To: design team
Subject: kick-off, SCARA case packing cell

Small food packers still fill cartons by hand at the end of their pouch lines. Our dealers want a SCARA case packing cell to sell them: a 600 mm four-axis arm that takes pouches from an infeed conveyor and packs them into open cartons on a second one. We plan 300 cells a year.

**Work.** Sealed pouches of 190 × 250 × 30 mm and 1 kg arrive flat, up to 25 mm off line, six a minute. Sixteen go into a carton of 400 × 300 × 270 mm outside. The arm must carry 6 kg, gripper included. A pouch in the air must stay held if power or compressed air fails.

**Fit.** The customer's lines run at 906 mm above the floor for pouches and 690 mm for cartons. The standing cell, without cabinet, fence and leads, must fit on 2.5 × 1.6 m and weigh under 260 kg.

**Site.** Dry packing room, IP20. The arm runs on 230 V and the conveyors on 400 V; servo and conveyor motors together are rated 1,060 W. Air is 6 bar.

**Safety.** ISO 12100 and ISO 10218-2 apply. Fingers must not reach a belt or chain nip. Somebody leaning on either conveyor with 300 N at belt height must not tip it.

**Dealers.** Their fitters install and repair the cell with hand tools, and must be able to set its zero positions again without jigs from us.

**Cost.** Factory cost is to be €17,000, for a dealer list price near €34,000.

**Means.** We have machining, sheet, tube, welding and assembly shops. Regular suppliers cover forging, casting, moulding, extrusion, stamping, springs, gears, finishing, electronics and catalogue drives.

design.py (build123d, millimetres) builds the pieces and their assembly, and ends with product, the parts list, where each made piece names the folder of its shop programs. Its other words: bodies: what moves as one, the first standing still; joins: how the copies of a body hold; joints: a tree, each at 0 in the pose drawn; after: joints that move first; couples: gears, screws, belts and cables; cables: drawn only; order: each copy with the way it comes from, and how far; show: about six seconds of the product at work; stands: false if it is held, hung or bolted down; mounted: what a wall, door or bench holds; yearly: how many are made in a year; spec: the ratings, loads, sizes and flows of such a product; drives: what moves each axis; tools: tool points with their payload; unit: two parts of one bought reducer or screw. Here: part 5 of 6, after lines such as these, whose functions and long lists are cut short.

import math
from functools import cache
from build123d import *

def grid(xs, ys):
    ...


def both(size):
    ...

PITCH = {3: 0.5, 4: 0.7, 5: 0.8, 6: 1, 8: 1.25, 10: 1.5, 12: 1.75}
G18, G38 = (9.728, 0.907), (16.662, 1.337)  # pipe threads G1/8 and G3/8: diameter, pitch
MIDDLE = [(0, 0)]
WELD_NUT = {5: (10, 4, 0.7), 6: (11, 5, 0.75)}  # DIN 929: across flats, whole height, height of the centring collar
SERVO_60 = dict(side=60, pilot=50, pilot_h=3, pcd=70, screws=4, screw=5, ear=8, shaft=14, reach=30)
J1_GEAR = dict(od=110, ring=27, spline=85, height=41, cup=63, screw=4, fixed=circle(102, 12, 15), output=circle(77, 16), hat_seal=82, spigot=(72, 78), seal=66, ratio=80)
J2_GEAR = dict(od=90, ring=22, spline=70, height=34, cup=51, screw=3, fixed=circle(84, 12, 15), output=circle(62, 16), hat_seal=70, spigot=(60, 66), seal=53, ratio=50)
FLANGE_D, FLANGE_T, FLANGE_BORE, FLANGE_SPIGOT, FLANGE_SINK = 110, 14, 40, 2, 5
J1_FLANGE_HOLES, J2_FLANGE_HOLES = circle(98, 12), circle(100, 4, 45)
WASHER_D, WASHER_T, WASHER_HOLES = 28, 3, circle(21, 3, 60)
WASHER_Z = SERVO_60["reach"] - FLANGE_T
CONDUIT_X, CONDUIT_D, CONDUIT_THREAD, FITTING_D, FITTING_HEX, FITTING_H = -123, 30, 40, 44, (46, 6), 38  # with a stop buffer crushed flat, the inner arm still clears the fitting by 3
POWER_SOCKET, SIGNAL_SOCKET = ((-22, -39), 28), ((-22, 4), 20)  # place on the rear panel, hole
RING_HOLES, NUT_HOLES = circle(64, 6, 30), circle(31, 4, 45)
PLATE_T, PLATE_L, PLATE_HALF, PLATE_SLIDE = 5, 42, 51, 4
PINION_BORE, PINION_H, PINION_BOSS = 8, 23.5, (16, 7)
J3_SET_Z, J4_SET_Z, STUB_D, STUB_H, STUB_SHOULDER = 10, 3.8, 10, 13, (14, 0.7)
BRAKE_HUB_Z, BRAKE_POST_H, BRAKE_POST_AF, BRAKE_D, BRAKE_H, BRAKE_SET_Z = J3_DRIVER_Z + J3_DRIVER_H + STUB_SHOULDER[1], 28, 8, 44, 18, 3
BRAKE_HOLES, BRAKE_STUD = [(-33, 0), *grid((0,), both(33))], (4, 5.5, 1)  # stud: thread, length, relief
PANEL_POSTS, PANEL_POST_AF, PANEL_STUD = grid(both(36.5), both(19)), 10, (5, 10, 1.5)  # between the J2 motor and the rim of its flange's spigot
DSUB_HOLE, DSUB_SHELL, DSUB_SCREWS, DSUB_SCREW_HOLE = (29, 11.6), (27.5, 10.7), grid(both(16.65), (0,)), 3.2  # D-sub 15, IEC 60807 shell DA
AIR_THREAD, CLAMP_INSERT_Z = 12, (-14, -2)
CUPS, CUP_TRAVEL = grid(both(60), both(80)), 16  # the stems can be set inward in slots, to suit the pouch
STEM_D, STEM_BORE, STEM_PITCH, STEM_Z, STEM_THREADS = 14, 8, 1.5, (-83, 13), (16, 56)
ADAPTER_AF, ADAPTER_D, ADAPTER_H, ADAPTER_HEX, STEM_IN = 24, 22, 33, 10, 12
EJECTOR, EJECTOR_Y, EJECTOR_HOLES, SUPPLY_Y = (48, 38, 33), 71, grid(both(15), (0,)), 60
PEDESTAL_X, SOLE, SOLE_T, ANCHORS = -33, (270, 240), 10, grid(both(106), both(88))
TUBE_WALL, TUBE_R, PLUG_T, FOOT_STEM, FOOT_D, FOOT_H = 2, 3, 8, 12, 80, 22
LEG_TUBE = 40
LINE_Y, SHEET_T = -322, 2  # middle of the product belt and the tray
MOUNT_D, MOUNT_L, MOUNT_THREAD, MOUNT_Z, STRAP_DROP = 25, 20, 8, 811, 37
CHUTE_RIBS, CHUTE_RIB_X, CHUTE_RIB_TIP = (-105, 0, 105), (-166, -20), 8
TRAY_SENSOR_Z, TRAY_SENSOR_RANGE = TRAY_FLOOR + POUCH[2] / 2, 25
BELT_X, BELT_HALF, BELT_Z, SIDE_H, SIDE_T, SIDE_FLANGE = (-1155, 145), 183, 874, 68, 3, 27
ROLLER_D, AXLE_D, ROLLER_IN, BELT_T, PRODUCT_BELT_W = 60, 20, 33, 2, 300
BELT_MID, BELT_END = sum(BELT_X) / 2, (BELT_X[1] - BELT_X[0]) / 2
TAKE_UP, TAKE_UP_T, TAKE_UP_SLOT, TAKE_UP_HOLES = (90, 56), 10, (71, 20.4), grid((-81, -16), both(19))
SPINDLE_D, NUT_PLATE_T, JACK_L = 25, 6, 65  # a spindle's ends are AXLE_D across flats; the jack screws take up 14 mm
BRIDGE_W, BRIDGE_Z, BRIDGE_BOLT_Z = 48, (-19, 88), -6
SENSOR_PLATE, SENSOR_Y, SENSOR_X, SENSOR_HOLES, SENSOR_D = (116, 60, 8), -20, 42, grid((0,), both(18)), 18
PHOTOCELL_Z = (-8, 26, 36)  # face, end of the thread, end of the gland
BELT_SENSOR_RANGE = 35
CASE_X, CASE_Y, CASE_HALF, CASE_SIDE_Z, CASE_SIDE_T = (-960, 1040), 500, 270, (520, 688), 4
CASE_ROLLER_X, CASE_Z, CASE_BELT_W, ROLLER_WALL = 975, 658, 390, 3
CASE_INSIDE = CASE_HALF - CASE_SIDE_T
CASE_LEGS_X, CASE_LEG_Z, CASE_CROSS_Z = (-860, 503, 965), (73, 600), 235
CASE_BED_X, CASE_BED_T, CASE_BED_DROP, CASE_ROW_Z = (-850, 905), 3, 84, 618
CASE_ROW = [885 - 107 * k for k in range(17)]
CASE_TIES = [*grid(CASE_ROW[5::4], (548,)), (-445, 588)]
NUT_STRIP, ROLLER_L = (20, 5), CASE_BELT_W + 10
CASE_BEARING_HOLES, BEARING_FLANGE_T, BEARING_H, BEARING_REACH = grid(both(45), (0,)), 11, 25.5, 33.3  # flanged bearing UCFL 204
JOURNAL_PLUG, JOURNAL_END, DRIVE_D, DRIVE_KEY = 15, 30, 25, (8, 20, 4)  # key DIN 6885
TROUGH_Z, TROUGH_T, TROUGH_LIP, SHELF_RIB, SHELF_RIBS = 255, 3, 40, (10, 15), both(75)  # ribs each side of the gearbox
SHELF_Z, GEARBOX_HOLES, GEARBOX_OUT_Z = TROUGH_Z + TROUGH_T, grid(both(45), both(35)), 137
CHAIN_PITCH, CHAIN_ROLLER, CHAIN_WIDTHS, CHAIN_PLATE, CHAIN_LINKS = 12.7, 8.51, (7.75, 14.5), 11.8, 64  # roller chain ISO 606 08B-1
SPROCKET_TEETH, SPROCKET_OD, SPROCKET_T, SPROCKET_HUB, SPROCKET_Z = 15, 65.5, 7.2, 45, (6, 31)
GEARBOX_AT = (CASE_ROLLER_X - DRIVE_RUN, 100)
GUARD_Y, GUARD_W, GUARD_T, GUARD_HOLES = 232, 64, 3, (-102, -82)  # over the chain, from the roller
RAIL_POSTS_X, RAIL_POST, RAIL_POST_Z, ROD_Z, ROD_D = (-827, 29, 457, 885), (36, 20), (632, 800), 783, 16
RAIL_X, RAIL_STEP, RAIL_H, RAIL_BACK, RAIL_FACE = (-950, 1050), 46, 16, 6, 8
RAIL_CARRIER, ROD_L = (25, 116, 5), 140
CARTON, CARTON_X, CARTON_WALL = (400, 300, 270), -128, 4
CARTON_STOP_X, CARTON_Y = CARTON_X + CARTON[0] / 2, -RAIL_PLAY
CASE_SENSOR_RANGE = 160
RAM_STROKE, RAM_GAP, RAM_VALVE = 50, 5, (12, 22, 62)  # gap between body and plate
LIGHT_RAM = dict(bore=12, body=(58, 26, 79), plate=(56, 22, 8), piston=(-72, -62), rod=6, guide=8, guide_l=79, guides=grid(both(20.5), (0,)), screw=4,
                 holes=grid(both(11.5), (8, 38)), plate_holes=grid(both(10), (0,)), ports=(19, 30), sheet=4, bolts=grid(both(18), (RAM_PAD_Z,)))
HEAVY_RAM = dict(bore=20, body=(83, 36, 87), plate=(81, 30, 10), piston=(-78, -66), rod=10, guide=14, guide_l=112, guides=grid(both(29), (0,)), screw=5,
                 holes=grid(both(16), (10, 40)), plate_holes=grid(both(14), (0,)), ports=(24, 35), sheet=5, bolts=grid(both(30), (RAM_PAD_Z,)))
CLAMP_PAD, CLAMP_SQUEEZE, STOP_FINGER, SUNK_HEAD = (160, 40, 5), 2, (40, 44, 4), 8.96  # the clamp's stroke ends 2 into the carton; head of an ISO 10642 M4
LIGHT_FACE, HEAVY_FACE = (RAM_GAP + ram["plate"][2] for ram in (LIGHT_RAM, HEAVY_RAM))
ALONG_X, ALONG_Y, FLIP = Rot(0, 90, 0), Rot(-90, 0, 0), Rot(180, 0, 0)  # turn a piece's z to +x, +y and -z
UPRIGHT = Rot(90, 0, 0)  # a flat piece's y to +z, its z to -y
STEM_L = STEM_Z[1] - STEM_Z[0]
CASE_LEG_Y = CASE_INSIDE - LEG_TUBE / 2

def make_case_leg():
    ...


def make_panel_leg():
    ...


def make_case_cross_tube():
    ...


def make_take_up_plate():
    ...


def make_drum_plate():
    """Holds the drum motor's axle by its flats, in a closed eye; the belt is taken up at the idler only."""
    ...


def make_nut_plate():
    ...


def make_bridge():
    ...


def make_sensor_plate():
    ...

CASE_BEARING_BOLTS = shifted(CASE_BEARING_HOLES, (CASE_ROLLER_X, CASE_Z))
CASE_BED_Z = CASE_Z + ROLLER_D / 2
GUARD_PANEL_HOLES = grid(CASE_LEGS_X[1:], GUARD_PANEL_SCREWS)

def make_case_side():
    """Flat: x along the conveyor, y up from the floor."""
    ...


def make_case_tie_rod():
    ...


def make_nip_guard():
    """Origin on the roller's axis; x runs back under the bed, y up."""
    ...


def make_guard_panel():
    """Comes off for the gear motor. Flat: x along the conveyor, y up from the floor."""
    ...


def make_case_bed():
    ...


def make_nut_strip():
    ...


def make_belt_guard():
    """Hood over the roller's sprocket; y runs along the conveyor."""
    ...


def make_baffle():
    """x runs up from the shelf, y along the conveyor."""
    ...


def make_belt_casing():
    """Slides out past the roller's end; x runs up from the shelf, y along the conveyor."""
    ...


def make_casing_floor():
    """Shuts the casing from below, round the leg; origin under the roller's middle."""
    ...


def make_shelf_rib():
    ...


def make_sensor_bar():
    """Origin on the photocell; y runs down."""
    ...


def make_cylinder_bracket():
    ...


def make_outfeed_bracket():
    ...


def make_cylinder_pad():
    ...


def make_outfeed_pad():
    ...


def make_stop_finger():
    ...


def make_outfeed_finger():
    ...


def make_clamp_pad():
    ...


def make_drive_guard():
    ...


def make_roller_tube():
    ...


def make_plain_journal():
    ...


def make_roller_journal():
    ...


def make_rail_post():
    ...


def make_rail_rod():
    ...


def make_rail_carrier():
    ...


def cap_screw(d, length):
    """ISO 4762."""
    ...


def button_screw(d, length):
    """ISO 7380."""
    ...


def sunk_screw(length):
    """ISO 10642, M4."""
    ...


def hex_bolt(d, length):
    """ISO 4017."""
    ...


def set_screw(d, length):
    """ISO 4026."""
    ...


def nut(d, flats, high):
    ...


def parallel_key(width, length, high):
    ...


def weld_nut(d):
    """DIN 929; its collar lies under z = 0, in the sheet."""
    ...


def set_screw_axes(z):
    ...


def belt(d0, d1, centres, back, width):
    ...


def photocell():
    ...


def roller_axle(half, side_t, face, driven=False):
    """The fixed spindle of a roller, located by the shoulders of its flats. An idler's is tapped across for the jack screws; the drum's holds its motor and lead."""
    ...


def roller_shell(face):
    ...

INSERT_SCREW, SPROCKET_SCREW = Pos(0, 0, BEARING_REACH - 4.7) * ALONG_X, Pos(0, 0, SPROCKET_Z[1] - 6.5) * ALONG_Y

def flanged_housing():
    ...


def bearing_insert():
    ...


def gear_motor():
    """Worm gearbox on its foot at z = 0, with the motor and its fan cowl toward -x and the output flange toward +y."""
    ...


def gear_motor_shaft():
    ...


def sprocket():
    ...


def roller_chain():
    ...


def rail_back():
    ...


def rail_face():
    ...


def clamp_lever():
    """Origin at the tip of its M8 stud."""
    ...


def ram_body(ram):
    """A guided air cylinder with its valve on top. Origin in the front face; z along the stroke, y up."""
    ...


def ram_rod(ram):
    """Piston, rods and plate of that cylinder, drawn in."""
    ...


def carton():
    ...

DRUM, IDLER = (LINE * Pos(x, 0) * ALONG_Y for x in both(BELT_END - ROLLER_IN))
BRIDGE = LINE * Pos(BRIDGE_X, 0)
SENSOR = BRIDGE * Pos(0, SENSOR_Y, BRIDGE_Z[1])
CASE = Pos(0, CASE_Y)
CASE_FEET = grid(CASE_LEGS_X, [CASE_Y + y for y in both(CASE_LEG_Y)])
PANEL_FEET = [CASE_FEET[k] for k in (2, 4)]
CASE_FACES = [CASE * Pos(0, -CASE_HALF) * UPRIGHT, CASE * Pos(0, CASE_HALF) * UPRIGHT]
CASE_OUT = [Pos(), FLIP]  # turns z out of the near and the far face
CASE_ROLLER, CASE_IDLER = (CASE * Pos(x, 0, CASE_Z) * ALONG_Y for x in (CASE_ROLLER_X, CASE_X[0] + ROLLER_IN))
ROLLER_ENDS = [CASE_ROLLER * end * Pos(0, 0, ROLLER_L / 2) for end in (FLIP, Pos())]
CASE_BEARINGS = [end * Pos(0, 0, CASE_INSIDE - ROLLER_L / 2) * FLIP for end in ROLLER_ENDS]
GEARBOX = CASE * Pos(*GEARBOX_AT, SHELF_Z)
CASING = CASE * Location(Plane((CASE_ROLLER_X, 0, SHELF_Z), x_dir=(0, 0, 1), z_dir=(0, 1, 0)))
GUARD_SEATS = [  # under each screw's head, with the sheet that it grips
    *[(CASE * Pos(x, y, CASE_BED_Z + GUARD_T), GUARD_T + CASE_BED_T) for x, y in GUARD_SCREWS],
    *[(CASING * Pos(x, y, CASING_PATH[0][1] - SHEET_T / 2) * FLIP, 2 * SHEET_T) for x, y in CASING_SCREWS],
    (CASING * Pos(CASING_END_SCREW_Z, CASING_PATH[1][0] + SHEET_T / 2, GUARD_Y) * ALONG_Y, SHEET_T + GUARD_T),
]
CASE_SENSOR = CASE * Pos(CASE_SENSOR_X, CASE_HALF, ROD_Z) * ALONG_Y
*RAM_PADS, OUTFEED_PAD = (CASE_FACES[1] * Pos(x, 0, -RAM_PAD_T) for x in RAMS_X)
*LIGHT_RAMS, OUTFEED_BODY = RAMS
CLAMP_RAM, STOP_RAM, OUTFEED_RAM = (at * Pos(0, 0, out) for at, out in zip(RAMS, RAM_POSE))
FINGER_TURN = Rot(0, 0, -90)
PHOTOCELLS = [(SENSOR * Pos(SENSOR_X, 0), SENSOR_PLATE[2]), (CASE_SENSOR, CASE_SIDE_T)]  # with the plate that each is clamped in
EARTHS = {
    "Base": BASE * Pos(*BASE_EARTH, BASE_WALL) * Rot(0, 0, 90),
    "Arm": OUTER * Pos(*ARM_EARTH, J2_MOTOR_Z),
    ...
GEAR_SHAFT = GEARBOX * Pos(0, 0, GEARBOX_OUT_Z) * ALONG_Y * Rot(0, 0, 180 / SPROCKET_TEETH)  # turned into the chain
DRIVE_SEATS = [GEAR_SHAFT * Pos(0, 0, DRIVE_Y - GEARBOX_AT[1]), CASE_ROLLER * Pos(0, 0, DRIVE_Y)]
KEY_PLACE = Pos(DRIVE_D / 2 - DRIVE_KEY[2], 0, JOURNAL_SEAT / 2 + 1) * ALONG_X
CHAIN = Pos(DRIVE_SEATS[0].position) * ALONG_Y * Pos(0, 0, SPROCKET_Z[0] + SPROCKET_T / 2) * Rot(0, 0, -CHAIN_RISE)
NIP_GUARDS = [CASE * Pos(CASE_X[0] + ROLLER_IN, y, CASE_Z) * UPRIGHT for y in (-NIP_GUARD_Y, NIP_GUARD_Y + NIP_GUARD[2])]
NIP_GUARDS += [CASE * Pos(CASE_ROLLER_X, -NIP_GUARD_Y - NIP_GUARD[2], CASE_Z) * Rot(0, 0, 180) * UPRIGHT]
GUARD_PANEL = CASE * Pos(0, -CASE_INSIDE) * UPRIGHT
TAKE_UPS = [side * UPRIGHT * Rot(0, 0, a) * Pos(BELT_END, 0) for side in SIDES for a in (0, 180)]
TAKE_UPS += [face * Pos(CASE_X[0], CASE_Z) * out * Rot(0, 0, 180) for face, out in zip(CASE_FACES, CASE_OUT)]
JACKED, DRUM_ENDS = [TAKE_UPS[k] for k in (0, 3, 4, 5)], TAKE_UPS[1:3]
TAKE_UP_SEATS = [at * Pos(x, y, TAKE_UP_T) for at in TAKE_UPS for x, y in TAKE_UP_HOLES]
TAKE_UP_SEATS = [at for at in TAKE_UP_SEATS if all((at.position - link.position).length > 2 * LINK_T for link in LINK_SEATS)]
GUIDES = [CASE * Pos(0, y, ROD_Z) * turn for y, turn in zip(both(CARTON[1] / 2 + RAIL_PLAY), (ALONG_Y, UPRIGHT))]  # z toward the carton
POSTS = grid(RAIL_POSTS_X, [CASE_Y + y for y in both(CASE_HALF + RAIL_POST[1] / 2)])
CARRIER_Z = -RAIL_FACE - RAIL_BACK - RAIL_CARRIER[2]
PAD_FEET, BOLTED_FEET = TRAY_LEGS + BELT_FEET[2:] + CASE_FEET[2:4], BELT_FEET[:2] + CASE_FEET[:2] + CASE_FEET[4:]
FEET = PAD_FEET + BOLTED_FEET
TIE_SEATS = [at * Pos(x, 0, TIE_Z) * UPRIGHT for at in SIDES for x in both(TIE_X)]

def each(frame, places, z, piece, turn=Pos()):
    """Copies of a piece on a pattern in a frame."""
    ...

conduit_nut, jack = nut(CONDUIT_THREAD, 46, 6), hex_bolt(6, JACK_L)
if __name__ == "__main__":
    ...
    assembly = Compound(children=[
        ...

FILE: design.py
        DRUM * belt(ROLLER_D, ROLLER_D, 2 * (BELT_END - ROLLER_IN), BELT_T, PRODUCT_BELT_W),  # Product belt-1
        *[at * make_take_up_plate() for at in JACKED],  # Take-up plate
        *[at * make_drum_plate() for at in DRUM_ENDS],  # Drum plate
        *[at * hex_bolt(6, 20) for at in TAKE_UP_SEATS],  # Take-up bolt
        *[at * Pos(0, 0, -side - NUT_PLATE_T) * make_nut_plate() for at, side in zip(TAKE_UPS, 4 * [SIDE_T] + 2 * [CASE_SIDE_T])],  # Nut plate
        *[at * Pos(JACK_L - TAKE_UP_SLOT[0], 0, TAKE_UP_T / 2) * ALONG_X * jack for at in JACKED],  # Jack screw
        BRIDGE * make_bridge(),  # Sensor bridge-1
        *[BRIDGE * Pos(0, y, BRIDGE_BOLT_Z) * turn * hex_bolt(6, 12) for y, turn in zip(both(BELT_HALF + SIDE_T), (UPRIGHT, ALONG_Y))],  # Bridge bolt
        SENSOR * make_sensor_plate(),  # Sensor plate-1
        *each(SENSOR, SENSOR_HOLES, SENSOR_PLATE[2], cap_screw(5, 16)),  # Sensor plate screw
        *each(SENSOR, SENSOR_HOLES, -SIDE_T, nut(5, 8, 4.7), FLIP),  # Sensor plate nut
        *[at * photocell() for at, _ in PHOTOCELLS],  # Photocell
        *[at * Pos(0, 0, z) * nut(SENSOR_D, 24, 4) for at, plate in PHOTOCELLS for z in (plate, -4)],  # Photocell nut
        # ---- carton conveyor
        *each(Pos(), [at for at in CASE_FEET if at not in PANEL_FEET], CASE_LEG_Z[0], make_case_leg()),  # Case leg
        *each(Pos(), PANEL_FEET, CASE_LEG_Z[0], make_panel_leg()),  # Panel leg
        GUARD_PANEL * make_guard_panel(),  # Guard panel-1
        *each(GUARD_PANEL, GUARD_PANEL_HOLES, SHEET_T, button_screw(5, 10)),  # Guard panel screw
        *[Pos(x, CASE_Y - CASE_LEG_Y + LEG_TUBE / 2, CASE_CROSS_Z) * ALONG_Y * make_case_cross_tube() for x in CASE_LEGS_X],  # Case cross tube
        *[face * Pos(0, 0, z) * make_case_side() for face, z in zip(CASE_FACES, (-CASE_SIDE_T, 0))],  # Case side
        *[CASE * Pos(x, -CASE_INSIDE, z) * ALONG_Y * make_case_tie_rod() for x, z in CASE_TIES],  # Case tie rod
        *[face * Pos(x, z) * out * button_screw(6, 12) for face, out in zip(CASE_FACES, CASE_OUT) for x, z in CASE_TIES],  # Case tie screw
        CASE * Pos(0, 0, TROUGH_Z) * make_drive_guard(),  # Drive guard-1
        *each(CASE, grid([GEARBOX_AT[0] + x for x in SHELF_RIBS], (0,)), SHELF_Z + SHELF_RIB[1] / 2, make_shelf_rib(), ALONG_Y),  # Shelf rib
        CASING * make_baffle(),  # Baffle-1
        CASING * make_belt_casing(),  # Belt casing-1
        CASE * Pos(CASE_ROLLER_X, 0, SHELF_Z + SHELF_RIB[1]) * make_casing_floor(),  # Casing floor-1
        CASE_SENSOR * make_sensor_bar(),  # Sensor bar-1
        CASE * Pos(0, 0, CASE_BED_Z) * make_case_bed(),  # Case bed-1
        *[at * make_nip_guard() for at in NIP_GUARDS],  # Nip guard
        *[face * Pos(x, CASE_ROW_Z) * out * button_screw(5, 12) for face, out in zip(CASE_FACES, CASE_OUT) for x in CASE_ROW],  # Bed screw
        *[face * Pos(0, CASE_ROW_Z) * out * Pos(0, 0, -CASE_SIDE_T - CASE_BED_T - NUT_STRIP[1]) * make_nut_strip() for face, out in zip(CASE_FACES, CASE_OUT)],  # Nut strip
        CASE_ROLLER * make_roller_tube(),  # Roller tube-1
        ROLLER_ENDS[0] * make_plain_journal(),  # Plain journal-1
        ROLLER_ENDS[1] * make_roller_journal(),  # Roller journal-1
        *[at * flanged_housing() for at in CASE_BEARINGS],  # Roller bearing
        *[at * bearing_insert() for at in CASE_BEARINGS],  # Roller bearing insert
        *[at * INSERT_SCREW * Pos(0, 0, AXLE_D / 2 + 6) * set_screw(6, 6) for at in CASE_BEARINGS],  # Insert set screw
        *[face * Pos(x, z) * out * hex_bolt(10, 25) for face, out in zip(CASE_FACES, CASE_OUT) for x, z in CASE_BEARING_BOLTS],  # Roller bearing bolt
        *[part for at in CASE_BEARINGS for part in each(at, CASE_BEARING_HOLES, BEARING_FLANGE_T, nut(10, 16, 8.4))],  # Roller bearing nut
        GEARBOX * gear_motor(),  # Gear motor-1
        GEAR_SHAFT * gear_motor_shaft(),  # Gear motor shaft-1
        *each(GEARBOX, GEARBOX_HOLES, -TROUGH_T, hex_bolt(8, 16), FLIP),  # Gear motor bolt
        DRIVE_SEATS[0] * sprocket(),  # Motor sprocket-1
        DRIVE_SEATS[1] * sprocket(),  # Roller sprocket-1
        DRIVE_SEATS[0] * KEY_PLACE * parallel_key(*DRIVE_KEY[:2], 7),  # Motor drive key-1
        DRIVE_SEATS[1] * KEY_PLACE * parallel_key(*DRIVE_KEY[:2], 7),  # Roller drive key-1
        DRIVE_SEATS[0] * SPROCKET_SCREW * Pos(0, 0, DRIVE_D / 2 + 10) * set_screw(6, 10),  # Motor sprocket screw-1
        DRIVE_SEATS[1] * SPROCKET_SCREW * Pos(0, 0, DRIVE_D / 2 + 10) * set_screw(6, 10),  # Roller sprocket screw-1
        CHAIN * roller_chain(),  # Drive chain-1
        CASE * Pos(CASE_ROLLER_X, GUARD_Y, CASE_BED_Z) * Rot(0, 0, -90) * make_belt_guard(),  # Belt guard-1
        *[at * button_screw(5, 10) for at, _ in GUARD_SEATS],  # Belt guard screw
        *[at * Pos(0, 0, -grip) * FLIP * weld_nut(5) for at, grip in GUARD_SEATS],  # Guard weld nut
        CASE_IDLER * roller_axle(CASE_HALF, CASE_SIDE_T, ROLLER_L),  # Case idler axle-1
        CASE_IDLER * roller_shell(ROLLER_L),  # Case idler-1
        CASE_IDLER * belt(ROLLER_D, ROLLER_D, CASE_ROLLER_X - CASE_X[0] - ROLLER_IN, BELT_T, CASE_BELT_W),  # Carton belt-1
        *each(Pos(), POSTS, RAIL_POST_Z[0], make_rail_post()),  # Rail post
        *each(Pos(), POSTS, ROD_Z + ROD_D / 2, clamp_lever()),  # Clamp lever
        *[part for at in GUIDES for part in each(at, grid(RAIL_POSTS_X, (0,)), CARRIER_Z - ROD_L, make_rail_rod())],  # Rail rod
        *[part for at in GUIDES for part in each(at, grid(RAIL_POSTS_X, (0,)), CARRIER_Z, make_rail_carrier())],  # Rail carrier
        *[at * Pos(0, y, -RAIL_FACE - RAIL_BACK) * rail_back() for at in GUIDES for y in both(RAIL_STEP)],  # Rail back
        *[at * Pos(0, y, -RAIL_FACE) * rail_face() for at in GUIDES for y in both(RAIL_STEP)],  # Rail face
        *[part for at in GUIDES for part in each(at, grid(RAIL_POSTS_X, both(RAIL_STEP)), CARRIER_Z, cap_screw(5, 10), FLIP)],  # Rail screw
        # ---- carton clamp and stops
        *[at * make_cylinder_pad() for at in RAM_PADS],  # Cylinder pad
        *[CASE * Pos(at.position.X, 0) * make_cylinder_bracket() for at in LIGHT_RAMS],  # Cylinder bracket
        *[part for at in RAM_PADS for part in each(at, LIGHT_RAM["bolts"], -LIGHT_RAM["sheet"], hex_bolt(6, 10), FLIP)],  # Cylinder bracket bolt
        *[at * ram_body(LIGHT_RAM) for at in LIGHT_RAMS],  # Carton cylinder
        *[part for at in LIGHT_RAMS for part in each(at * ALONG_Y, LIGHT_RAM["holes"], LIGHT_RAM["body"][1] / 2, cap_screw(4, 30))],  # Cylinder screw
        CLAMP_RAM * ram_rod(LIGHT_RAM),  # Clamp ram-1
        CLAMP_RAM * Pos(0, 0, LIGHT_FACE) * make_clamp_pad(),  # Clamp pad-1
        *each(CLAMP_RAM, LIGHT_RAM["plate_holes"], LIGHT_FACE + CLAMP_PAD[2], sunk_screw(12)),  # Pad screw
        STOP_RAM * ram_rod(LIGHT_RAM),  # Stop ram-1
        STOP_RAM * Pos(0, 0, LIGHT_FACE) * FINGER_TURN * make_stop_finger(),  # Stop finger-1
        *each(STOP_RAM, LIGHT_RAM["plate_holes"], LIGHT_FACE + STOP_FINGER[2], button_screw(4, 12)),  # Stop finger screw
        OUTFEED_PAD * make_outfeed_pad(),  # Outfeed pad-1
        CASE * Pos(OUTFEED_BODY.position.X, 0) * make_outfeed_bracket(),  # Outfeed bracket-1
        *each(OUTFEED_PAD, HEAVY_RAM["bolts"], -HEAVY_RAM["sheet"], hex_bolt(6, 12), FLIP),  # Outfeed bracket bolt
        OUTFEED_BODY * ram_body(HEAVY_RAM),  # Outfeed cylinder-1
        *each(OUTFEED_BODY * ALONG_Y, HEAVY_RAM["holes"], HEAVY_RAM["body"][1] / 2, cap_screw(5, 45)),  # Outfeed cylinder screw
        OUTFEED_RAM * ram_rod(HEAVY_RAM),  # Outfeed ram-1
        OUTFEED_RAM * Pos(0, 0, HEAVY_FACE) * FINGER_TURN * make_outfeed_finger(),  # Outfeed finger-1
        *each(OUTFEED_RAM, HEAVY_RAM["plate_holes"], HEAVY_FACE + STOP_FINGER[2], button_screw(5, 12)),  # Outfeed finger screw
        CASE * Pos(CARTON_X, CARTON_Y, CASE_BED_Z + BELT_T) * carton(),  # Carton-1
    ])


# ================================================================ the pieces, by the body that carries them: name, copies, what it is
def made(material, finish, folder=None, **more):
    return dict(material=material, finish=finish, folder=folder, **more)


def bought(name, finish=None, material=None, grams=None, threads=None, **more):
    return {k: v for k, v in dict(bought=name, finish=finish, material=material, grams=grams, threads=threads, **more).items() if v is not None}


def thread(male, d, z0, z1, places=MIDDLE, pitch=None, turn=Pos()):
    return [{"male": male, "d": d, "pitch": pitch or PITCH[d], "from": list((turn * Pos(x, y, z0)).position), "to": list((turn * Pos(x, y, z1)).position)} for x, y in places]


def panel_unit(name, finish, grams, d, pitch, deep):
    return bought(name, finish, "brass", grams, thread(True, d, 0, -deep, pitch=pitch))


def lock_nut(d, pitch, high, finish="nickel", material="brass"):
    return bought(f"lock nut M{d}x{pitch}", finish, material, None, thread(False, d, 0, high, pitch=pitch))


WHITE, SS304, AL6061, A356 = "#e9ebf0 paint", "stainless steel 304", "aluminium 6061-T6", "aluminium A356"
STAINLESS, ALUMINIUM, STEEL_PLATE = made(SS304, "stainless steel"), made(AL6061, "aluminium"), made("mild steel S235", "zinc steel")
J1_SERVO, J2_SERVO = "AC servo motor 230 V 400 W 1.27 N m with absolute encoder and shaft seal", "AC servo motor 230 V 200 W 0.64 N m with absolute encoder and shaft seal"
J3_SERVO, J4_SERVO = "AC servo motor 230 V 100 W 0.32 N m with absolute encoder", "AC servo motor 230 V 100 W 0.32 N m with absolute encoder and 24 V brake"
J1_UNIT, J2_UNIT = "strain wave reducer size 25, 80:1, with crossed roller bearing", "strain wave reducer size 20, 50:1, with crossed roller bearing"
SCREW_UNIT, SPLINE_UNIT = "ball screw spline 20 x 20, hollow, with rotary screw nut", "rotary ball spline nut 20 with support bearing"
BRAKE_UNIT, CUP_UNIT, FOOT_UNIT = "spring-applied brake 24 V 6 W 0.6 N m", "bag suction cup 60 with bellows and 250 um filter, G3/8", "levelling foot M12, pad 80"
DRUM_UNIT, GEAR_UNIT = "crowned drum motor 60 x 310, 400 V 80 W, 0.35 m/s", "worm gear motor 400 V 180 W, 15:1, with output flange"
ELBOW_UNIT, TEE_UNIT, UNION_UNIT, STRAIGHT_UNIT = "push-in elbow 6 mm G1/8", "push-in branch tee 6 mm G1/8", "push-in reducing tee 8 to 6 mm with fixing eye", "push-in straight union 6 mm"
EJECTOR_UNITS = [f"compact vacuum ejector 6 bar 45 Nl/min, 24 V 2 W, with normally open suction valve, blow-off valve, non-return valve, vacuum switch and silencer, {hand}-hand port" for hand in ("left", "right")]
RAIL_UNIT = "side guide rail 16, steel-backed polyethylene"
RAM_UNIT = f"guided air cylinder {LIGHT_RAM['bore']} x {RAM_STROKE}, 6 bar, with 5/2 valve 24 V 1 W, throttles and two reed switches"
OUTFEED_UNIT = f"guided air cylinder {HEAVY_RAM['bore']} x {RAM_STROKE}, 6 bar, long plain guides for 100 N of side load, with 5/2 valve 24 V 1 W, throttles and two reed switches"
BLUE, BLACK = "#2f55d4 plastic", "black plastic"
NUT_THREADS = thread(False, 4, 0, -10, NUT_HOLES)
SHAFT_THREAD = thread(False, 4, SERVO_60["reach"], SERVO_60["reach"] - 12)
WAVE_THREADS = thread(False, 3, WASHER_Z, WASHER_Z - 9, WASHER_HOLES)
STOP_BUFFER = bought("polyurethane buffer sleeve 20 x 12.6 x 8", "black rubber", "rubber")
CONDUIT_UNIT = "swivel conduit fitting M40 with multi-cable clamp insert"
CONDUIT_FITTING, CABLE_CLAMP = bought(CONDUIT_UNIT, BLACK, "PA6", 45, thread(True, CONDUIT_THREAD, 0, -14, pitch=1.5)), bought(CONDUIT_UNIT, "black rubber", "rubber")
AIR_COUPLING = panel_unit("bulkhead push-in coupling 4 mm M12", "nickel", 14, AIR_THREAD, 1, 12)
DSUB = bought("D-sub socket 15 pins", "zinc steel", "steel", 12, thread(True, 3, 0, -6, DSUB_SCREWS))
STUD = thread(True, G18[0], 0, -7, pitch=G18[1])
SPROCKET = bought("sprocket 08B-1, 15 teeth, bore 25 with keyway", "blackened steel", "steel", None, thread(False, 6, DRIVE_D / 2, SPROCKET_HUB / 2, turn=SPROCKET_SCREW))

PHOTOCELL_UNIT = f"photocell M18 with adjustable background suppression, 24 V 0.5 W, cut-off set to {BELT_SENSOR_RANGE} mm for pouches and {CASE_SENSOR_RANGE} mm for cartons"
PHOTOCELL = bought(PHOTOCELL_UNIT, "nickel", "brass", 45, thread(True, SENSOR_D, *PHOTOCELL_Z[:2], pitch=1))
TRAY_PHOTOCELL = PHOTOCELL | {"bought": f"fixed-field photocell M18 with background suppression, cut-off {TRAY_SENSOR_RANGE} mm, 24 V 0.5 W"}
WELD_NUTS = {d: bought(f"weld nut DIN 929 M{d}", "stainless steel", "stainless steel", None, thread(False, d, -collar, high - collar)) for d, (_, high, collar) in WELD_NUT.items()}
LUGS = {d: bought(f"ring cable lug M{d} with serrated face", "nickel", "copper") for d in (4, 6)}
RAM_MOVING = bought(RAM_UNIT, "nickel", "steel", 150, thread(False, LIGHT_RAM["screw"], RAM_GAP, LIGHT_FACE, LIGHT_RAM["plate_holes"]))
OUTFEED_MOVING = bought(OUTFEED_UNIT, "nickel", "steel", 530, thread(False, HEAVY_RAM["screw"], RAM_GAP, HEAVY_FACE, HEAVY_RAM["plate_holes"]))
BLACK_TIE = bought("cable tie 4.8 x 200", BLACK, "PA6")
SMALL_TIE = bought("cable tie 4.8 x 200", "white plastic", "PA6")
J4_GUIDE_RING = made(AL6061, "aluminium", "j4_belt_flange")
FOOT_THREAD = thread(False, FOOT_STEM, 0, PLUG_T)
FOOT_PLATE = made(SS304, "stainless steel", "large_foot_plate", threads=FOOT_THREAD)
ARM_CAP, WAVE_WASHER = made("aluminium 5052-H32", WHITE, "arm_cap"), made("steel C45", "blackened steel", "wave_washer")


def spline_threads(gear):
    return thread(False, gear["screw"], gear["height"], gear["height"] - 10, gear["output"])


def set_screw_threads(z, inside, outside):
    return [t for at in set_screw_axes(z) for t in thread(False, 4, inside, outside, turn=at)]


def axle_threads(half):
    return thread(False, 6, *both(SPINDLE_D / 2), grid(both(half + TAKE_UP_T / 2), (0,)), turn=ALONG_X)


def ejector_unit(side):
    port = thread(False, G18[0], EJECTOR[2], EJECTOR[2] - 9, [(0, side * (CUPS[1][1] - EJECTOR_Y))], G18[1])
    return bought(EJECTOR_UNITS[side > 0], BLACK, "aluminium", 140, thread(False, 4, 0, 10, EJECTOR_HOLES) + port)


PARTS = {
    "cell": [
        ("Sole plate", 1, STAINLESS), ("Column", 1, STAINLESS), ("Long gusset", 2, STAINLESS), ("Short gusset", 2, STAINLESS), ("Robot seat", 1, STAINLESS),
        ("Floor anchor", len(ANCHORS + BOLTED_FEET), bought("wedge anchor M12 with nut and washer", "brass", "steel")),
        ("Base dowel", 2, bought("ISO2338 6x16")),
        ("Air valve", 1, bought("solenoid valve 3/2, normally open, 24 V 3 W, 8 mm push-in ports", "aluminium", "aluminium", 190)), ("Valve screw", 2, bought("ISO4762 M4x25")),
        ("Column tie", 1, bought("cable tie 4.8 x 500", BLACK, "PA6")), ("Frame earth lug", 3, LUGS[6]), ("Frame earth bolt", 3, bought("ISO4017 M6x10")),
        ("Base", 1, made(A356, WHITE)), ("Base bolt", 4, bought("ISO4762 M8x20")), ("Base earth lug", 1, LUGS[4]), ("Base earth screw", 1, bought("ISO4762 M4x6")),
        ("J1 stop bolt", 2, bought("ISO4762 M8x12")), ("J1 stop buffer", 2, STOP_BUFFER),
        ("J1 motor flange", 1, ALUMINIUM), ("J1 flange screw", len(J1_FLANGE_HOLES), bought("ISO4762 M4x16")),
        ("J1 motor", 1, bought(J1_SERVO, "black paint", "aluminium", 900)), ("J1 motor screw", 4, bought("ISO4762 M5x16")),
        ("J1 motor O-ring", 1, bought("ORING 53x1.5")), ("J1 flange O-ring", 1, bought("ORING 82x1.5")),
        ("J1 flexspline", 1, bought(J1_UNIT, "steel", "steel", 160)), ("J1 crossed roller ring", 1, bought(J1_UNIT, "blackened steel", "steel", 540)),
        ("J1 reducer screw", 12, bought("ISO4762 M4x35")),
        ("Base conduit fitting", 1, CONDUIT_FITTING), ("Base cable clamp", 1, CABLE_CLAMP), ("Base conduit nut", 1, lock_nut(CONDUIT_THREAD, 1.5, 6, BLACK, "PA6")),
        ("Cable tie", 1, SMALL_TIE), ("Rating plate", 1, made("aluminium 5052-H32", "aluminium")),
        ("Rear panel", 1, made("steel DC01", WHITE)), ("Rear panel screw", 4, bought("ISO7380 M4x10")),
        ("Power socket", 1, panel_unit("keyed round socket, 16 poles 500 V 10 A", BLACK, 45, POWER_SOCKET[1], 1, 18)), ("Power socket nut", 1, lock_nut(POWER_SOCKET[1], 1, 5)),
        ("Power plug", 1, bought("keyed round plug, 16 poles 500 V 10 A", BLACK, "PA6", 60)),
        ("Signal socket", 1, panel_unit("keyed round socket, 26 poles 30 V 2 A", BLACK, 28, SIGNAL_SOCKET[1], 1, 18)), ("Signal socket nut", 1, lock_nut(SIGNAL_SOCKET[1], 1, 5)),
        ("Signal plug", 1, bought("keyed round plug, 26 poles 30 V 2 A", BLACK, "PA6", 35)),
        ("Base user socket", 1, DSUB), ("Base user socket nut", 2, bought("ISO4032 M3")),
        ("Base air coupling", 2, AIR_COUPLING), ("Base air nut", 2, lock_nut(AIR_THREAD, 1, 4)),
        ("Battery standoff", 4, bought("STANDOFF M3x8")), ("Battery board", 1, made("FR4", "green")), ("Battery board screw", 4, bought("ISO4762 M3x8")),
        ("Foot pad", len(PAD_FEET), bought(FOOT_UNIT, BLACK, "PA6", 90)),
        ("Foot stem", len(PAD_FEET), bought(FOOT_UNIT, "stainless steel", "stainless steel", 105, thread(True, FOOT_STEM, FOOT_H + 15, 125))),
        ("Bolt-down foot", len(BOLTED_FEET), bought("bolt-down levelling foot M12, steel pad 80 with lug", "stainless steel", "stainless steel", None, thread(True, FOOT_STEM, FOOT_H + 15, 125))),
        ("Foot nut", len(FEET), bought("ISO4032 M12")),
        ("Tray foot plate", 4, made(SS304, "stainless steel", threads=FOOT_THREAD)), ("Belt foot plate", 4, FOOT_PLATE), ("Case foot plate", 6, FOOT_PLATE),
        ("Tray leg", 4, STAINLESS), ("Tray end rail", 4, STAINLESS), ("Tray side rail", 4, STAINLESS), ("Deck", 1, STAINLESS),
        ("Tray post", 4, STAINLESS), ("Post bolt", 4, bought("ISO4017 M6x16")), ("Post nut", 4, bought("ISO7040 M6")), ("Tray", 1, STAINLESS), ("Tray end", 1, STAINLESS), ("Chute", 1, STAINLESS), ("Chute rib", len(CHUTE_RIBS), STAINLESS), ("Leg tie", 2, SMALL_TIE),
        ("Near tray guide", 1, STAINLESS), ("Far tray guide", 1, STAINLESS), ("Tray strap", 2, STAINLESS), ("Vibrator pad", 1, STAINLESS),
        ("Tray mount", 4, bought("rubber bobbin mount 25 x 20, 45 Shore A, with bonded M6 steel inserts", "black rubber", "rubber", 22, thread(False, 6, 0, MOUNT_THREAD) + thread(False, 6, MOUNT_L, MOUNT_L - MOUNT_THREAD))),
        ("Post screw", 4, bought("ISO7380 M6x10")), ("Strap bolt", 4, bought("ISO4017 M6x10")),
        ("Tray vibrator", 1, bought("vibration motor 24 V 25 W, 3000 rpm, 180 N, on a pendulum foot", "aluminium", "aluminium", 750)), ("Vibrator screw", 2, bought("ISO4762 M5x10")),
        ("Tray photocell", 1, TRAY_PHOTOCELL), ("Photocell seat", 1, lock_nut(SENSOR_D, 1, 4, "stainless steel", "stainless steel")), ("Tray photocell nut", 1, lock_nut(SENSOR_D, 1, 4)),
        ("Tray link", 1, STAINLESS), ("Link bolt", 2, bought("ISO4017 M6x16")), ("Link nut", 2, bought("ISO7040 M6")), ("Link take-up bolt", 2, bought("ISO4017 M6x25")),
        ("Belt leg", 4, STAINLESS), ("Belt cross tube", 2, STAINLESS), ("Leg cap", 4, STAINLESS), ("Leg bolt", 8, bought("ISO4017 M6x16")), ("Leg weld nut", 8, WELD_NUTS[6]), ("Bridge weld nut", 4, WELD_NUTS[6]),
        ("Belt side", 2, STAINLESS), ("Belt bed", 1, STAINLESS), ("Tie rod", 2, STAINLESS), ("Tie bolt", len(TIE_SEATS), bought("ISO4017 M8x16")),
        ("Belt nip guard", 4, STAINLESS), ("Belt brace", 1, STAINLESS), ("Brace tie bolt", 1, bought("ISO4017 M8x20")), ("Brace bolt", 2, bought("ISO4017 M8x12")),
        ("Drum motor axle", 1, bought(DRUM_UNIT, "stainless steel", "stainless steel", 2600)),
        ("Belt idler axle", 1, bought("crowned conveyor roller 60 x 310 on ball bearings", "stainless steel", "stainless steel", 1000, axle_threads(BELT_HALF))),
        ("Product belt", 1, bought("PU conveyor belt 300 x 2, laced", "#1f7a4d rubber", "rubber")),
        ("Take-up plate", 4, STAINLESS), ("Drum plate", 2, STAINLESS), ("Nut plate", 6, STAINLESS), ("Take-up bolt", len(TAKE_UP_SEATS), bought("ISO4017 M6x20")), ("Jack screw", 4, bought(f"ISO4017 M6x{JACK_L}")),
        ("Sensor bridge", 1, STAINLESS), ("Bridge bolt", 2, bought("ISO4017 M6x12")), ("Sensor plate", 1, ALUMINIUM), ("Sensor plate screw", 2, bought("ISO4762 M5x16")), ("Sensor plate nut", 2, bought("ISO4032 M5")),
        ("Photocell", 2, PHOTOCELL), ("Photocell nut", 4, lock_nut(SENSOR_D, 1, 4)),
        ("Panel leg", 2, STAINLESS), ("Guard panel", 1, STAINLESS), ("Guard panel screw", 4, bought("ISO7380 M5x10")), ("Nip guard", 3, STAINLESS),
        ("Case tie rod", len(CASE_TIES), STAINLESS), ("Case tie screw", 2 * len(CASE_TIES), bought("ISO7380 M6x12")),
        ("Case leg", 4, STAINLESS), ("Case cross tube", 3, STAINLESS), ("Case side", 2, STAINLESS), ("Drive guard", 1, STAINLESS), ("Case bed", 1, STAINLESS),
        ("Bed screw", 2 * len(CASE_ROW), bought("ISO7380 M5x12")), ("Nut strip", 2, STAINLESS), ("Shelf rib", 2, STAINLESS), ("Shelf weld nut", 1, WELD_NUTS[6]), ("Sensor bar", 1, STAINLESS),
        ("Roller bearing", 2, bought("flanged ball bearing UCFL 204", "stainless steel", "steel", 330)), ("Roller bearing bolt", 4, bought("ISO4017 M10x25")), ("Roller bearing nut", 4, bought("ISO4032 M10")),
        ("Gear motor", 1, bought(GEAR_UNIT, "#a9adb3 paint", "aluminium", 7000, thread(False, 8, 0, 16, GEARBOX_HOLES))), ("Gear motor bolt", 4, bought("ISO4017 M8x16")),
        ("Drive chain", 1, bought(f"roller chain 08B-1, {CHAIN_LINKS} links with connecting link", "steel", "steel", 570)), ("Belt guard", 1, STAINLESS), ("Baffle", 1, STAINLESS), ("Belt casing", 1, STAINLESS), ("Casing floor", 1, STAINLESS),
        ("Belt guard screw", len(GUARD_SEATS), bought("ISO7380 M5x10")), ("Guard weld nut", len(GUARD_SEATS), WELD_NUTS[5]),
        ("Case idler axle", 1, bought("crowned conveyor roller 60 x 400 on ball bearings", "stainless steel", "stainless steel", 1400, axle_threads(CASE_HALF))),
        ("Carton belt", 1, bought("PVC conveyor belt 390 x 2, laced", "#1f7a4d rubber", "rubber")),
        ("Rail post", 8, STAINLESS), ("Clamp lever", 8, bought("clamp lever M8x18", BLACK, "zinc", 75, thread(True, 8, 0, 18))),
        ("Rail rod", 8, STAINLESS), ("Rail carrier", 8, STAINLESS),
        ("Rail back", 4, bought(RAIL_UNIT, "stainless steel", "stainless steel", None, thread(False, 5, 0, RAIL_BACK, grid(RAIL_POSTS_X, (0,))))),
        ("Rail face", 4, bought(RAIL_UNIT, "#2fae72 plastic", "HDPE")), ("Rail screw", 16, bought("ISO4762 M5x10")),
        ("Cylinder pad", len(LIGHT_RAMS), STAINLESS), ("Cylinder bracket", len(LIGHT_RAMS), STAINLESS), ("Cylinder bracket bolt", len(LIGHT_RAMS) * len(LIGHT_RAM["bolts"]), bought("ISO4017 M6x10")),
        ("Carton cylinder", len(LIGHT_RAMS), bought(RAM_UNIT, "aluminium", "aluminium", 300)), ("Cylinder screw", len(LIGHT_RAMS) * len(LIGHT_RAM["holes"]), bought("ISO4762 M4x30")),
        ("Outfeed pad", 1, STAINLESS), ("Outfeed bracket", 1, STAINLESS), ("Outfeed bracket bolt", len(HEAVY_RAM["bolts"]), bought("ISO4017 M6x12")),
        ("Outfeed cylinder", 1, bought(OUTFEED_UNIT, "aluminium", "aluminium", 640)), ("Outfeed cylinder screw", len(HEAVY_RAM["holes"]), bought("ISO4762 M5x45")),
        ("Carton", 1, bought("corrugated carton {} x {} x {}".format(*CARTON), "#c9a574 paint", "card", 330, prop=True)),
    ],
    "shoulder rotor": [
        ("J1 rotor", 1, bought(J1_SERVO, "steel", "steel", 350, SHAFT_THREAD)), ("J1 wave generator", 1, bought(J1_UNIT, "steel", "steel", 220, WAVE_THREADS)),
        ("J1 wave washer", 1, WAVE_WASHER), ("J1 shaft screw", 1, bought("ISO4762 M4x12")), ("J1 washer screw", 3, bought("ISO4762 M3x10")),
    ],
    "inner arm": [
        ("Inner arm", 1, made(A356, WHITE)), ("J1 circular spline", 1, bought(J1_UNIT, "steel", "steel", 520, spline_threads(J1_GEAR))),
        ("J1 output O-ring", 1, bought("ORING 66x1.5")), ("J1 output screw", 16, bought("ISO4762 M4x20")),
        ("Shoulder cap", 1, ARM_CAP), ("Shoulder cap screw", 4, bought("ISO7380 M3x8")), ("Inner arm stop bolt", 1, bought("ISO4762 M8x12")),
        ("J2 stop bolt", 2, bought("ISO4762 M8x12")), ("J2 stop buffer", 2, STOP_BUFFER),
        ("J2 output O-ring", 1, bought("ORING 53x1.5")), ("J2 circular spline", 1, bought(J2_UNIT, "steel", "steel", 300, spline_threads(J2_GEAR))),
        ("J2 output screw", 16, bought("ISO4762 M3x20")), ("Elbow cap", 1, ARM_CAP), ("Elbow cap screw", 4, bought("ISO7380 M3x8")), ("Loop tie", 2, BLACK_TIE),
    ],
    "outer arm": [
        ("Outer arm", 1, made(A356, WHITE)), ("Zero mark plate", 1, made("aluminium 5052-H32", "black anodised aluminium")),
        ("J2 motor flange", 1, made(AL6061, "aluminium", threads=thread(False, 5, 0, FLANGE_T, PANEL_POSTS))), ("J2 flange screw", 4, bought("ISO4762 M5x20")),
        ("J2 motor", 1, bought(J2_SERVO, "black paint", "aluminium", 600)), ("J2 motor screw", 4, bought("ISO4762 M5x16")), ("J2 flange O-ring", 1, bought("ORING 70x1.5")),
        ("J2 motor O-ring", 1, bought("ORING 53x1.5")), ("Arm earth lug", 1, LUGS[4]), ("Arm earth screw", 1, bought("ISO4762 M4x8")),
        ("J2 flexspline", 1, bought(J2_UNIT, "steel", "steel", 100)), ("J2 crossed roller ring", 1, bought(J2_UNIT, "blackened steel", "steel", 300)),
        ("J2 reducer screw", 12, bought("ISO4762 M3x30")),
        ("Spline nut bearing", 1, bought(SPLINE_UNIT, "steel", "steel", 230)), ("Spline bearing screw", 6, bought("ISO4762 M4x16")),
        ("Bearing housing", 1, ALUMINIUM), ("Housing screw", 4, bought("ISO4762 M5x16")), ("Bearing outer ring", 2, bought("BEARING 6900")),
        ("Outer sleeve", 1, ALUMINIUM), ("Bearing keeper screw", 2, bought("ISO7380 M4x8")),
        ("J4 motor plate", 1, STEEL_PLATE), ("J4 plate screw", 4, bought("ISO4762 M5x16")),
        ("J4 motor", 1, bought(J4_SERVO, "black paint", "aluminium", 500)), ("J4 motor screw", 2, bought("ISO4762 M4x12")),
        ("J4 motor belt", 1, bought("timing belt 264-3GT-9", "black rubber", "rubber")), ("J4 spline belt", 1, bought("timing belt 312-3GT-15", "black rubber", "rubber")),
        ("Nut bracket", 1, ALUMINIUM), ("Bracket dowel", 2, bought("ISO2338 5x16")), ("Bracket screw", 4, bought("ISO4762 M5x25")),
        ("Screw nut bearing", 1, bought(SCREW_UNIT, "steel", "steel", 230)), ("Nut bearing screw", 6, bought("ISO4762 M4x16")),
        ("Plate spacer", 4, ALUMINIUM), ("J3 motor plate", 1, made("mild steel S235", "zinc steel", threads=thread(False, 4, 0, PLATE_T, BRAKE_HOLES))), ("J3 plate screw", 4, bought("ISO4762 M5x40")),
        ("J3 motor", 1, bought(J3_SERVO, "black paint", "aluminium", 320)), ("J3 motor screw", 2, bought("ISO4762 M4x12")),
        ("J3 belt", 1, bought("timing belt 565-5M-15", "black rubber", "rubber")), ("Lead tie", 1, bought("cable tie 3.6 x 140", "white plastic", "PA6")),
        ("Brake post", 3, made("free-cutting steel 11SMnPb30", "zinc steel", threads=thread(True, BRAKE_STUD[0], -BRAKE_STUD[2], -BRAKE_STUD[1]))), ("J3 brake", 1, bought(BRAKE_UNIT, "blackened steel", "steel", 170)), ("Brake screw", 3, bought("ISO4762 M4x25")),
        ("Panel post", 4, made(AL6061, "aluminium", threads=thread(True, PANEL_STUD[0], -PANEL_STUD[2], -PANEL_STUD[1]))), ("User panel", 1, made("aluminium 5052-H32", WHITE)), ("Panel screw", 4, bought("ISO7380 M4x10")),
        ("Arm conduit fitting", 1, CONDUIT_FITTING), ("Arm cable clamp", 1, CABLE_CLAMP), ("Arm conduit nut", 1, lock_nut(CONDUIT_THREAD, 1.5, 6, BLACK, "PA6")), ("Arm tie", 1, BLACK_TIE),
        ("Lamp", 1, panel_unit("LED indicator lamp M8, 24 V 20 mA", "#f2d21b plastic", 6, 8, 0.75, 16)),
        ("Brake button", 1, panel_unit("push button M8, 24 V 1 A", BLACK, 6, 8, 0.75, 16)), ("Panel nut", 2, lock_nut(8, 0.75, 3)),
        ("Arm user socket", 1, DSUB), ("Arm user socket nut", 2, bought("ISO4032 M3")), ("Arm air coupling", 2, AIR_COUPLING), ("Arm air nut", 2, lock_nut(AIR_THREAD, 1, 4)),
        ("Brake board standoff", 4, bought("STANDOFF M3x25")), ("Brake board", 1, made("FR4", "green")), ("Brake board screw", 4, bought("ISO4762 M3x8")),
        ("Cover", 1, made("ABS", "#e9ebf0 plastic")), ("Cover screw", 2, bought("ISO4762 M4x12")), ("Nose screw", 2, bought("ISO7380 M4x10")),
        ("Lower nut cover", 1, made("ABS", "#d5d8dc plastic")), ("Nut cover screw", 3, bought("ISO4762 M3x8")),
    ],
    "elbow rotor": [
        ("J2 rotor", 1, bought(J2_SERVO, "steel", "steel", 240, SHAFT_THREAD)), ("J2 wave generator", 1, bought(J2_UNIT, "steel", "steel", 150, WAVE_THREADS)),
        ("J2 wave washer", 1, WAVE_WASHER), ("J2 shaft screw", 1, bought("ISO4762 M4x12")), ("J2 washer screw", 3, bought("ISO4762 M3x10")),
    ],
    "spline nut": [
        ("Spline nut", 1, bought(SPLINE_UNIT, "steel", "steel", 350, NUT_THREADS)), ("Spline pulley", 1, ALUMINIUM), ("Spline pulley flange", 2, J4_GUIDE_RING),
        ("Spline pulley screw", 4, bought("ISO4762 M4x20")),
    ],
    "countershaft": [
        ("Countershaft", 1, made("steel C45", "blackened steel")), ("Countershaft key", 1, bought("parallel key DIN 6885 A 3x3x10", "steel", "steel")),
        ("Counter pulley", 1, ALUMINIUM), ("Counter pulley flange", 2, J4_GUIDE_RING), ("Pulley spacer", 1, ALUMINIUM), ("Bearing inner ring", 2, bought("BEARING 6900")), ("Inner sleeve", 1, ALUMINIUM),
        ("Countershaft washer", 1, bought("wide washer DIN 9021 M4", "zinc steel", "steel")), ("Countershaft screw", 1, bought("ISO4762 M4x10")),
        ("Pinion", 1, bought("timing pulley 18-3GT-15, bore 8", "blackened steel", "steel", None, set_screw_threads(PINION_BOSS[1] / 2, PINION_BORE / 2, PINION_BOSS[0] / 2))), ("Pinion set screw", 2, bought("ISO4026 M4x5")),
    ],
    "roll rotor": [("J4 rotor", 1, bought(J4_SERVO, "steel", "steel", 130)), ("J4 motor pulley", 1, ALUMINIUM), ("J4 set screw", 1, bought("ISO4026 M4x5"))],
    "screw nut": [
        ("Screw nut", 1, bought(SCREW_UNIT, "steel", "steel", 290, NUT_THREADS)), ("Screw pulley", 1, ALUMINIUM), ("Screw pulley screw", 4, bought("ISO4762 M4x20")),
        ("Upper buffer", 1, bought("polyurethane buffer sleeve 34 x 22.5 x 26", "black rubber", "rubber")),
    ],
    "lift rotor": [
        ("J3 rotor", 1, bought(J3_SERVO, "steel", "steel", 85)), ("J3 motor pulley", 1, ALUMINIUM), ("J3 pulley flange", 2, ALUMINIUM), ("J3 set screw", 1, bought("ISO4026 M4x16")),
        ("J3 brake disc", 1, bought(BRAKE_UNIT, "steel", "steel", 40, set_screw_threads(BRAKE_SET_Z, STUB_D / 2, 10))),
        ("Brake set screw", 2, bought("ISO4026 M4x5")),
    ],
    "quill": [
        ("Ball screw spline", 1, bought(SCREW_UNIT, "steel", "steel", 520)), ("Stop collar", 2, made("steel C45", "zinc steel")), ("Collar screw", 2, bought("ISO4762 M4x12")),
        ("Lower buffer", 1, bought("polyurethane buffer ring 34 x 19.5 x 4", "black rubber", "rubber")),
        ("Gripper hub", 1, ALUMINIUM), ("Hub clamp screw", 2, bought("ISO4762 M5x16")), ("Hub set screw", 1, bought("ISO4026 M4x12")),
        ("Gripper plate", 1, ALUMINIUM), ("Gripper plate screw", 4, bought("ISO4762 M5x16")),
        ("Cup stem", 4, made(SS304, "stainless steel", threads=[t for z in ((0, STEM_THREADS[0]), (STEM_L, STEM_L - STEM_THREADS[1])) for t in thread(True, STEM_D, *z, pitch=STEM_PITCH)])),
        ("Upper stem nut", 4, lock_nut(STEM_D, STEM_PITCH, 7, "stainless steel", "stainless steel")), ("Lower stem nut", 4, lock_nut(STEM_D, STEM_PITCH, 7, "stainless steel", "stainless steel")),
        ("Cup adapter", 4, made(AL6061, "aluminium", threads=thread(False, STEM_D, ADAPTER_H, ADAPTER_H - 15, pitch=STEM_PITCH))),
        ("Cup fitting", 4, bought(CUP_UNIT, BLACK, "PA6", 9, thread(True, G38[0], 0, 9, pitch=G38[1]))), ("Cup bellows", 4, bought(CUP_UNIT, "#c6dd4a rubber", "TPE", 22)),
        ("Cup lip", 4, bought(CUP_UNIT, "#2f6fcf rubber", "silicone", 9)), ("Cup filter", 4, bought(CUP_UNIT, "white plastic", "PA6", 1)),
        ("Hose elbow", 4, bought(ELBOW_UNIT, BLACK, "PBT", 12, STUD)), ("Elbow release ring", 4, bought(ELBOW_UNIT, BLUE, "acetal")),
        ("Front ejector", 1, ejector_unit(-1)), ("Rear ejector", 1, ejector_unit(1)), ("Ejector screw", 4, bought("ISO4762 M4x16")),
        ("Front release ring", 1, bought(EJECTOR_UNITS[0], BLUE, "acetal")), ("Rear release ring", 1, bought(EJECTOR_UNITS[1], BLUE, "acetal")),
        ("Hose tee", 2, bought(TEE_UNIT, BLACK, "PBT", 15, STUD)), ("Tee release ring", 4, bought(TEE_UNIT, BLUE, "acetal")),
        ("Supply tee", 1, bought(UNION_UNIT, BLACK, "PBT", 8)), ("Supply release ring", 2, bought(UNION_UNIT, BLUE, "acetal")), ("Feed release ring", 1, bought(UNION_UNIT, BLUE, "acetal")),
        ("Hose stay", 1, STAINLESS), ("Stay screw", 2, bought("ISO4762 M4x10")), ("Supply tee screw", 1, bought("ISO4762 M4x16")), ("Feed tie", 1, BLACK_TIE),
        ("Signal tee", 1, bought("T-distributor with three keyed M8 sockets, 30 V 1.5 A", BLACK, "PA6", 15)), ("Signal tee screw", 1, bought("ISO4762 M4x20")),
        ("Hose union", 1, bought(STRAIGHT_UNIT, BLACK, "PBT", 4)), ("Union release ring", 2, bought(STRAIGHT_UNIT, BLUE, "acetal")),
    ],
    "drum": [("Drum motor shell", 1, bought(DRUM_UNIT, "stainless steel", "stainless steel", 1200))],
    "belt idler": [("Belt idler", 1, bought("crowned conveyor roller 60 x 310 on ball bearings", "stainless steel", "stainless steel", 1100))],
    "gear motor shaft": [
        ("Gear motor shaft", 1, bought(GEAR_UNIT, "steel", "steel", 1100)), ("Motor sprocket", 1, SPROCKET), ("Motor sprocket screw", 1, bought("ISO4026 M6x10")),
        ("Motor drive key", 1, bought("parallel key DIN 6885 A 8x7x20", "steel", "steel")),
    ],
    "drive roller": [
        ("Roller tube", 1, STAINLESS), ("Plain journal", 1, STAINLESS), ("Roller journal", 1, STAINLESS),
        ("Roller bearing insert", 2, bought("flanged ball bearing UCFL 204", "steel", "steel", 130, thread(False, 6, AXLE_D / 2, 15, turn=INSERT_SCREW))),
        ("Insert set screw", 2, bought("ISO4026 M6x6")), ("Roller sprocket", 1, SPROCKET), ("Roller sprocket screw", 1, bought("ISO4026 M6x10")),
        ("Roller drive key", 1, bought("parallel key DIN 6885 A 8x7x20", "steel", "steel")),
    ],
    "case idler": [("Case idler", 1, bought("crowned conveyor roller 60 x 400 on ball bearings", "stainless steel", "stainless steel", 1400))],
    "carton clamp": [("Clamp ram", 1, RAM_MOVING), ("Clamp pad", 1, STAINLESS), ("Pad screw", 2, bought("ISO10642 M4x12"))],
    "carton stop": [("Stop ram", 1, RAM_MOVING), ("Stop finger", 1, STAINLESS), ("Stop finger screw", 2, bought("ISO7380 M4x12"))],
    "outfeed stop": [("Outfeed ram", 1, OUTFEED_MOVING), ("Outfeed finger", 1, STAINLESS), ("Outfeed finger screw", 2, bought("ISO7380 M5x12"))],
}
RAM_AXES = {"carton clamp": "Clamp ram-1", "carton stop": "Stop ram-1", "outfeed stop": "Outfeed ram-1"}
COUNT = {name: count for rows in PARTS.values() for name, count, _ in rows}
UP, DOWN, FRONT, BACK, LEFT, RIGHT = (0, 0, 1), (0, 0, -1), (0, -1, 0), (0, 1, 0), (-1, 0, 0), (1, 0, 0)


def copies(*names):
    """All copies of a piece; a single copy or a group stands for itself."""
    return [c for name in names for c in ([f"{name}-{k + 1}" for k in range(COUNT[name])] if name in COUNT else [name])]


def some(name, *numbers):
    return [f"{name}-{k}" for k in numbers]


def point(frame, *place):
    return list((frame * Pos(*place)).position)


def heading(frame, way):
    return list(((frame * Pos(*way)).position - frame.position).normalized())


def put(names, way=None, travel=60, frame=Pos()):
    step = {"put": copies(*([names] if isinstance(names, str) else names))}
    return step | {"from": heading(frame, way), "travel": travel} if way else step


def group(name, *steps):
    return {"group": name, "steps": list(steps)}


def looped(name):
    return {"put": copies(name), "in_place": "threaded"}


def tied(name):
    return {"put": copies(name), "in_place": "tied"}


def earthed(lug, screw, frame):
    return [put(lug, UP, 15, EARTHS[frame]), put(screw, UP, 20, EARTHS[frame])]


def belt_side_group(k, inward):
    """A side of the product conveyor with what is welded into it."""
    return group(f"belt side {k}", put(f"Belt side-{k}"), {"put": some("Leg weld nut", *range(4 * k - 3, 4 * k + 1)), "path": [[0, 0, 3], [40 * way for way in inward]]},
                 put(some("Bridge weld nut", 2 * k - 1, 2 * k) + some("Nut plate", 2 * k - 1, 2 * k), inward, 40), put(some("Belt nip guard", 2 * k - 1, 2 * k), inward, 20))


def pairs(first, second, how):
    return [[a, b, how] for a, b in zip(first, second, strict=True)]


def onto(names, holder, how):
    return [[c, holder, how] for c in copies(*names)]


def motor_group(j, out, back):
    """Motor, flange and wave generator of shoulder or elbow."""
    return [put([f"{j} motor", f"{j} rotor"]), put(f"{j} motor O-ring", out), put(f"{j} motor flange", out), put(f"{j} motor screw", back, 110), put(f"{j} wave generator", out), put(f"{j} wave washer", out),
            put([f"{j} shaft screw", f"{j} washer screw"], out)]


def reducer_steps(j, out):
    return [put(f"{j} flange O-ring", out), put([f"{j} flexspline", f"{j} crossed roller ring", f"{j} circular spline"], out), put(f"{j} reducer screw", out)]


def flanged_pulley(name, flange):
    return group(name.lower(), put(name), put(f"{flange}-1", DOWN, 20), put(f"{flange}-2", UP, 30))


def feet_steps(numbers):
    """The levelling feet of one frame, screwed in from below before it is stood up."""
    return [group(f"feet {numbers[0]}", put(some("Foot pad", *numbers) + some("Foot stem", *numbers)), put(some("Foot nut", *numbers), UP, 90)), put(f"@feet {numbers[0]}", DOWN, 70)]


def take_up_steps(plates, first, last, way):
    return [put(plates, way, 30), put(some("Take-up bolt", *range(first, last + 1)), way, 30)]


CASE_LEGS = ["Case leg-1", "Case leg-2", "Panel leg-1", "Case leg-3", "Panel leg-2", "Case leg-4"]  # near and far, along the conveyor
ORDER = [
    group("pedestal", put("Sole plate"), put("Column", UP), put(["Long gusset", "Short gusset"], UP), put("Robot seat", UP), put("Base dowel", UP, 20),
          put("Air valve", FRONT, 30), put("Valve screw", FRONT, 30), *earthed("Frame earth lug-1", "Frame earth bolt-1", "Seat")),
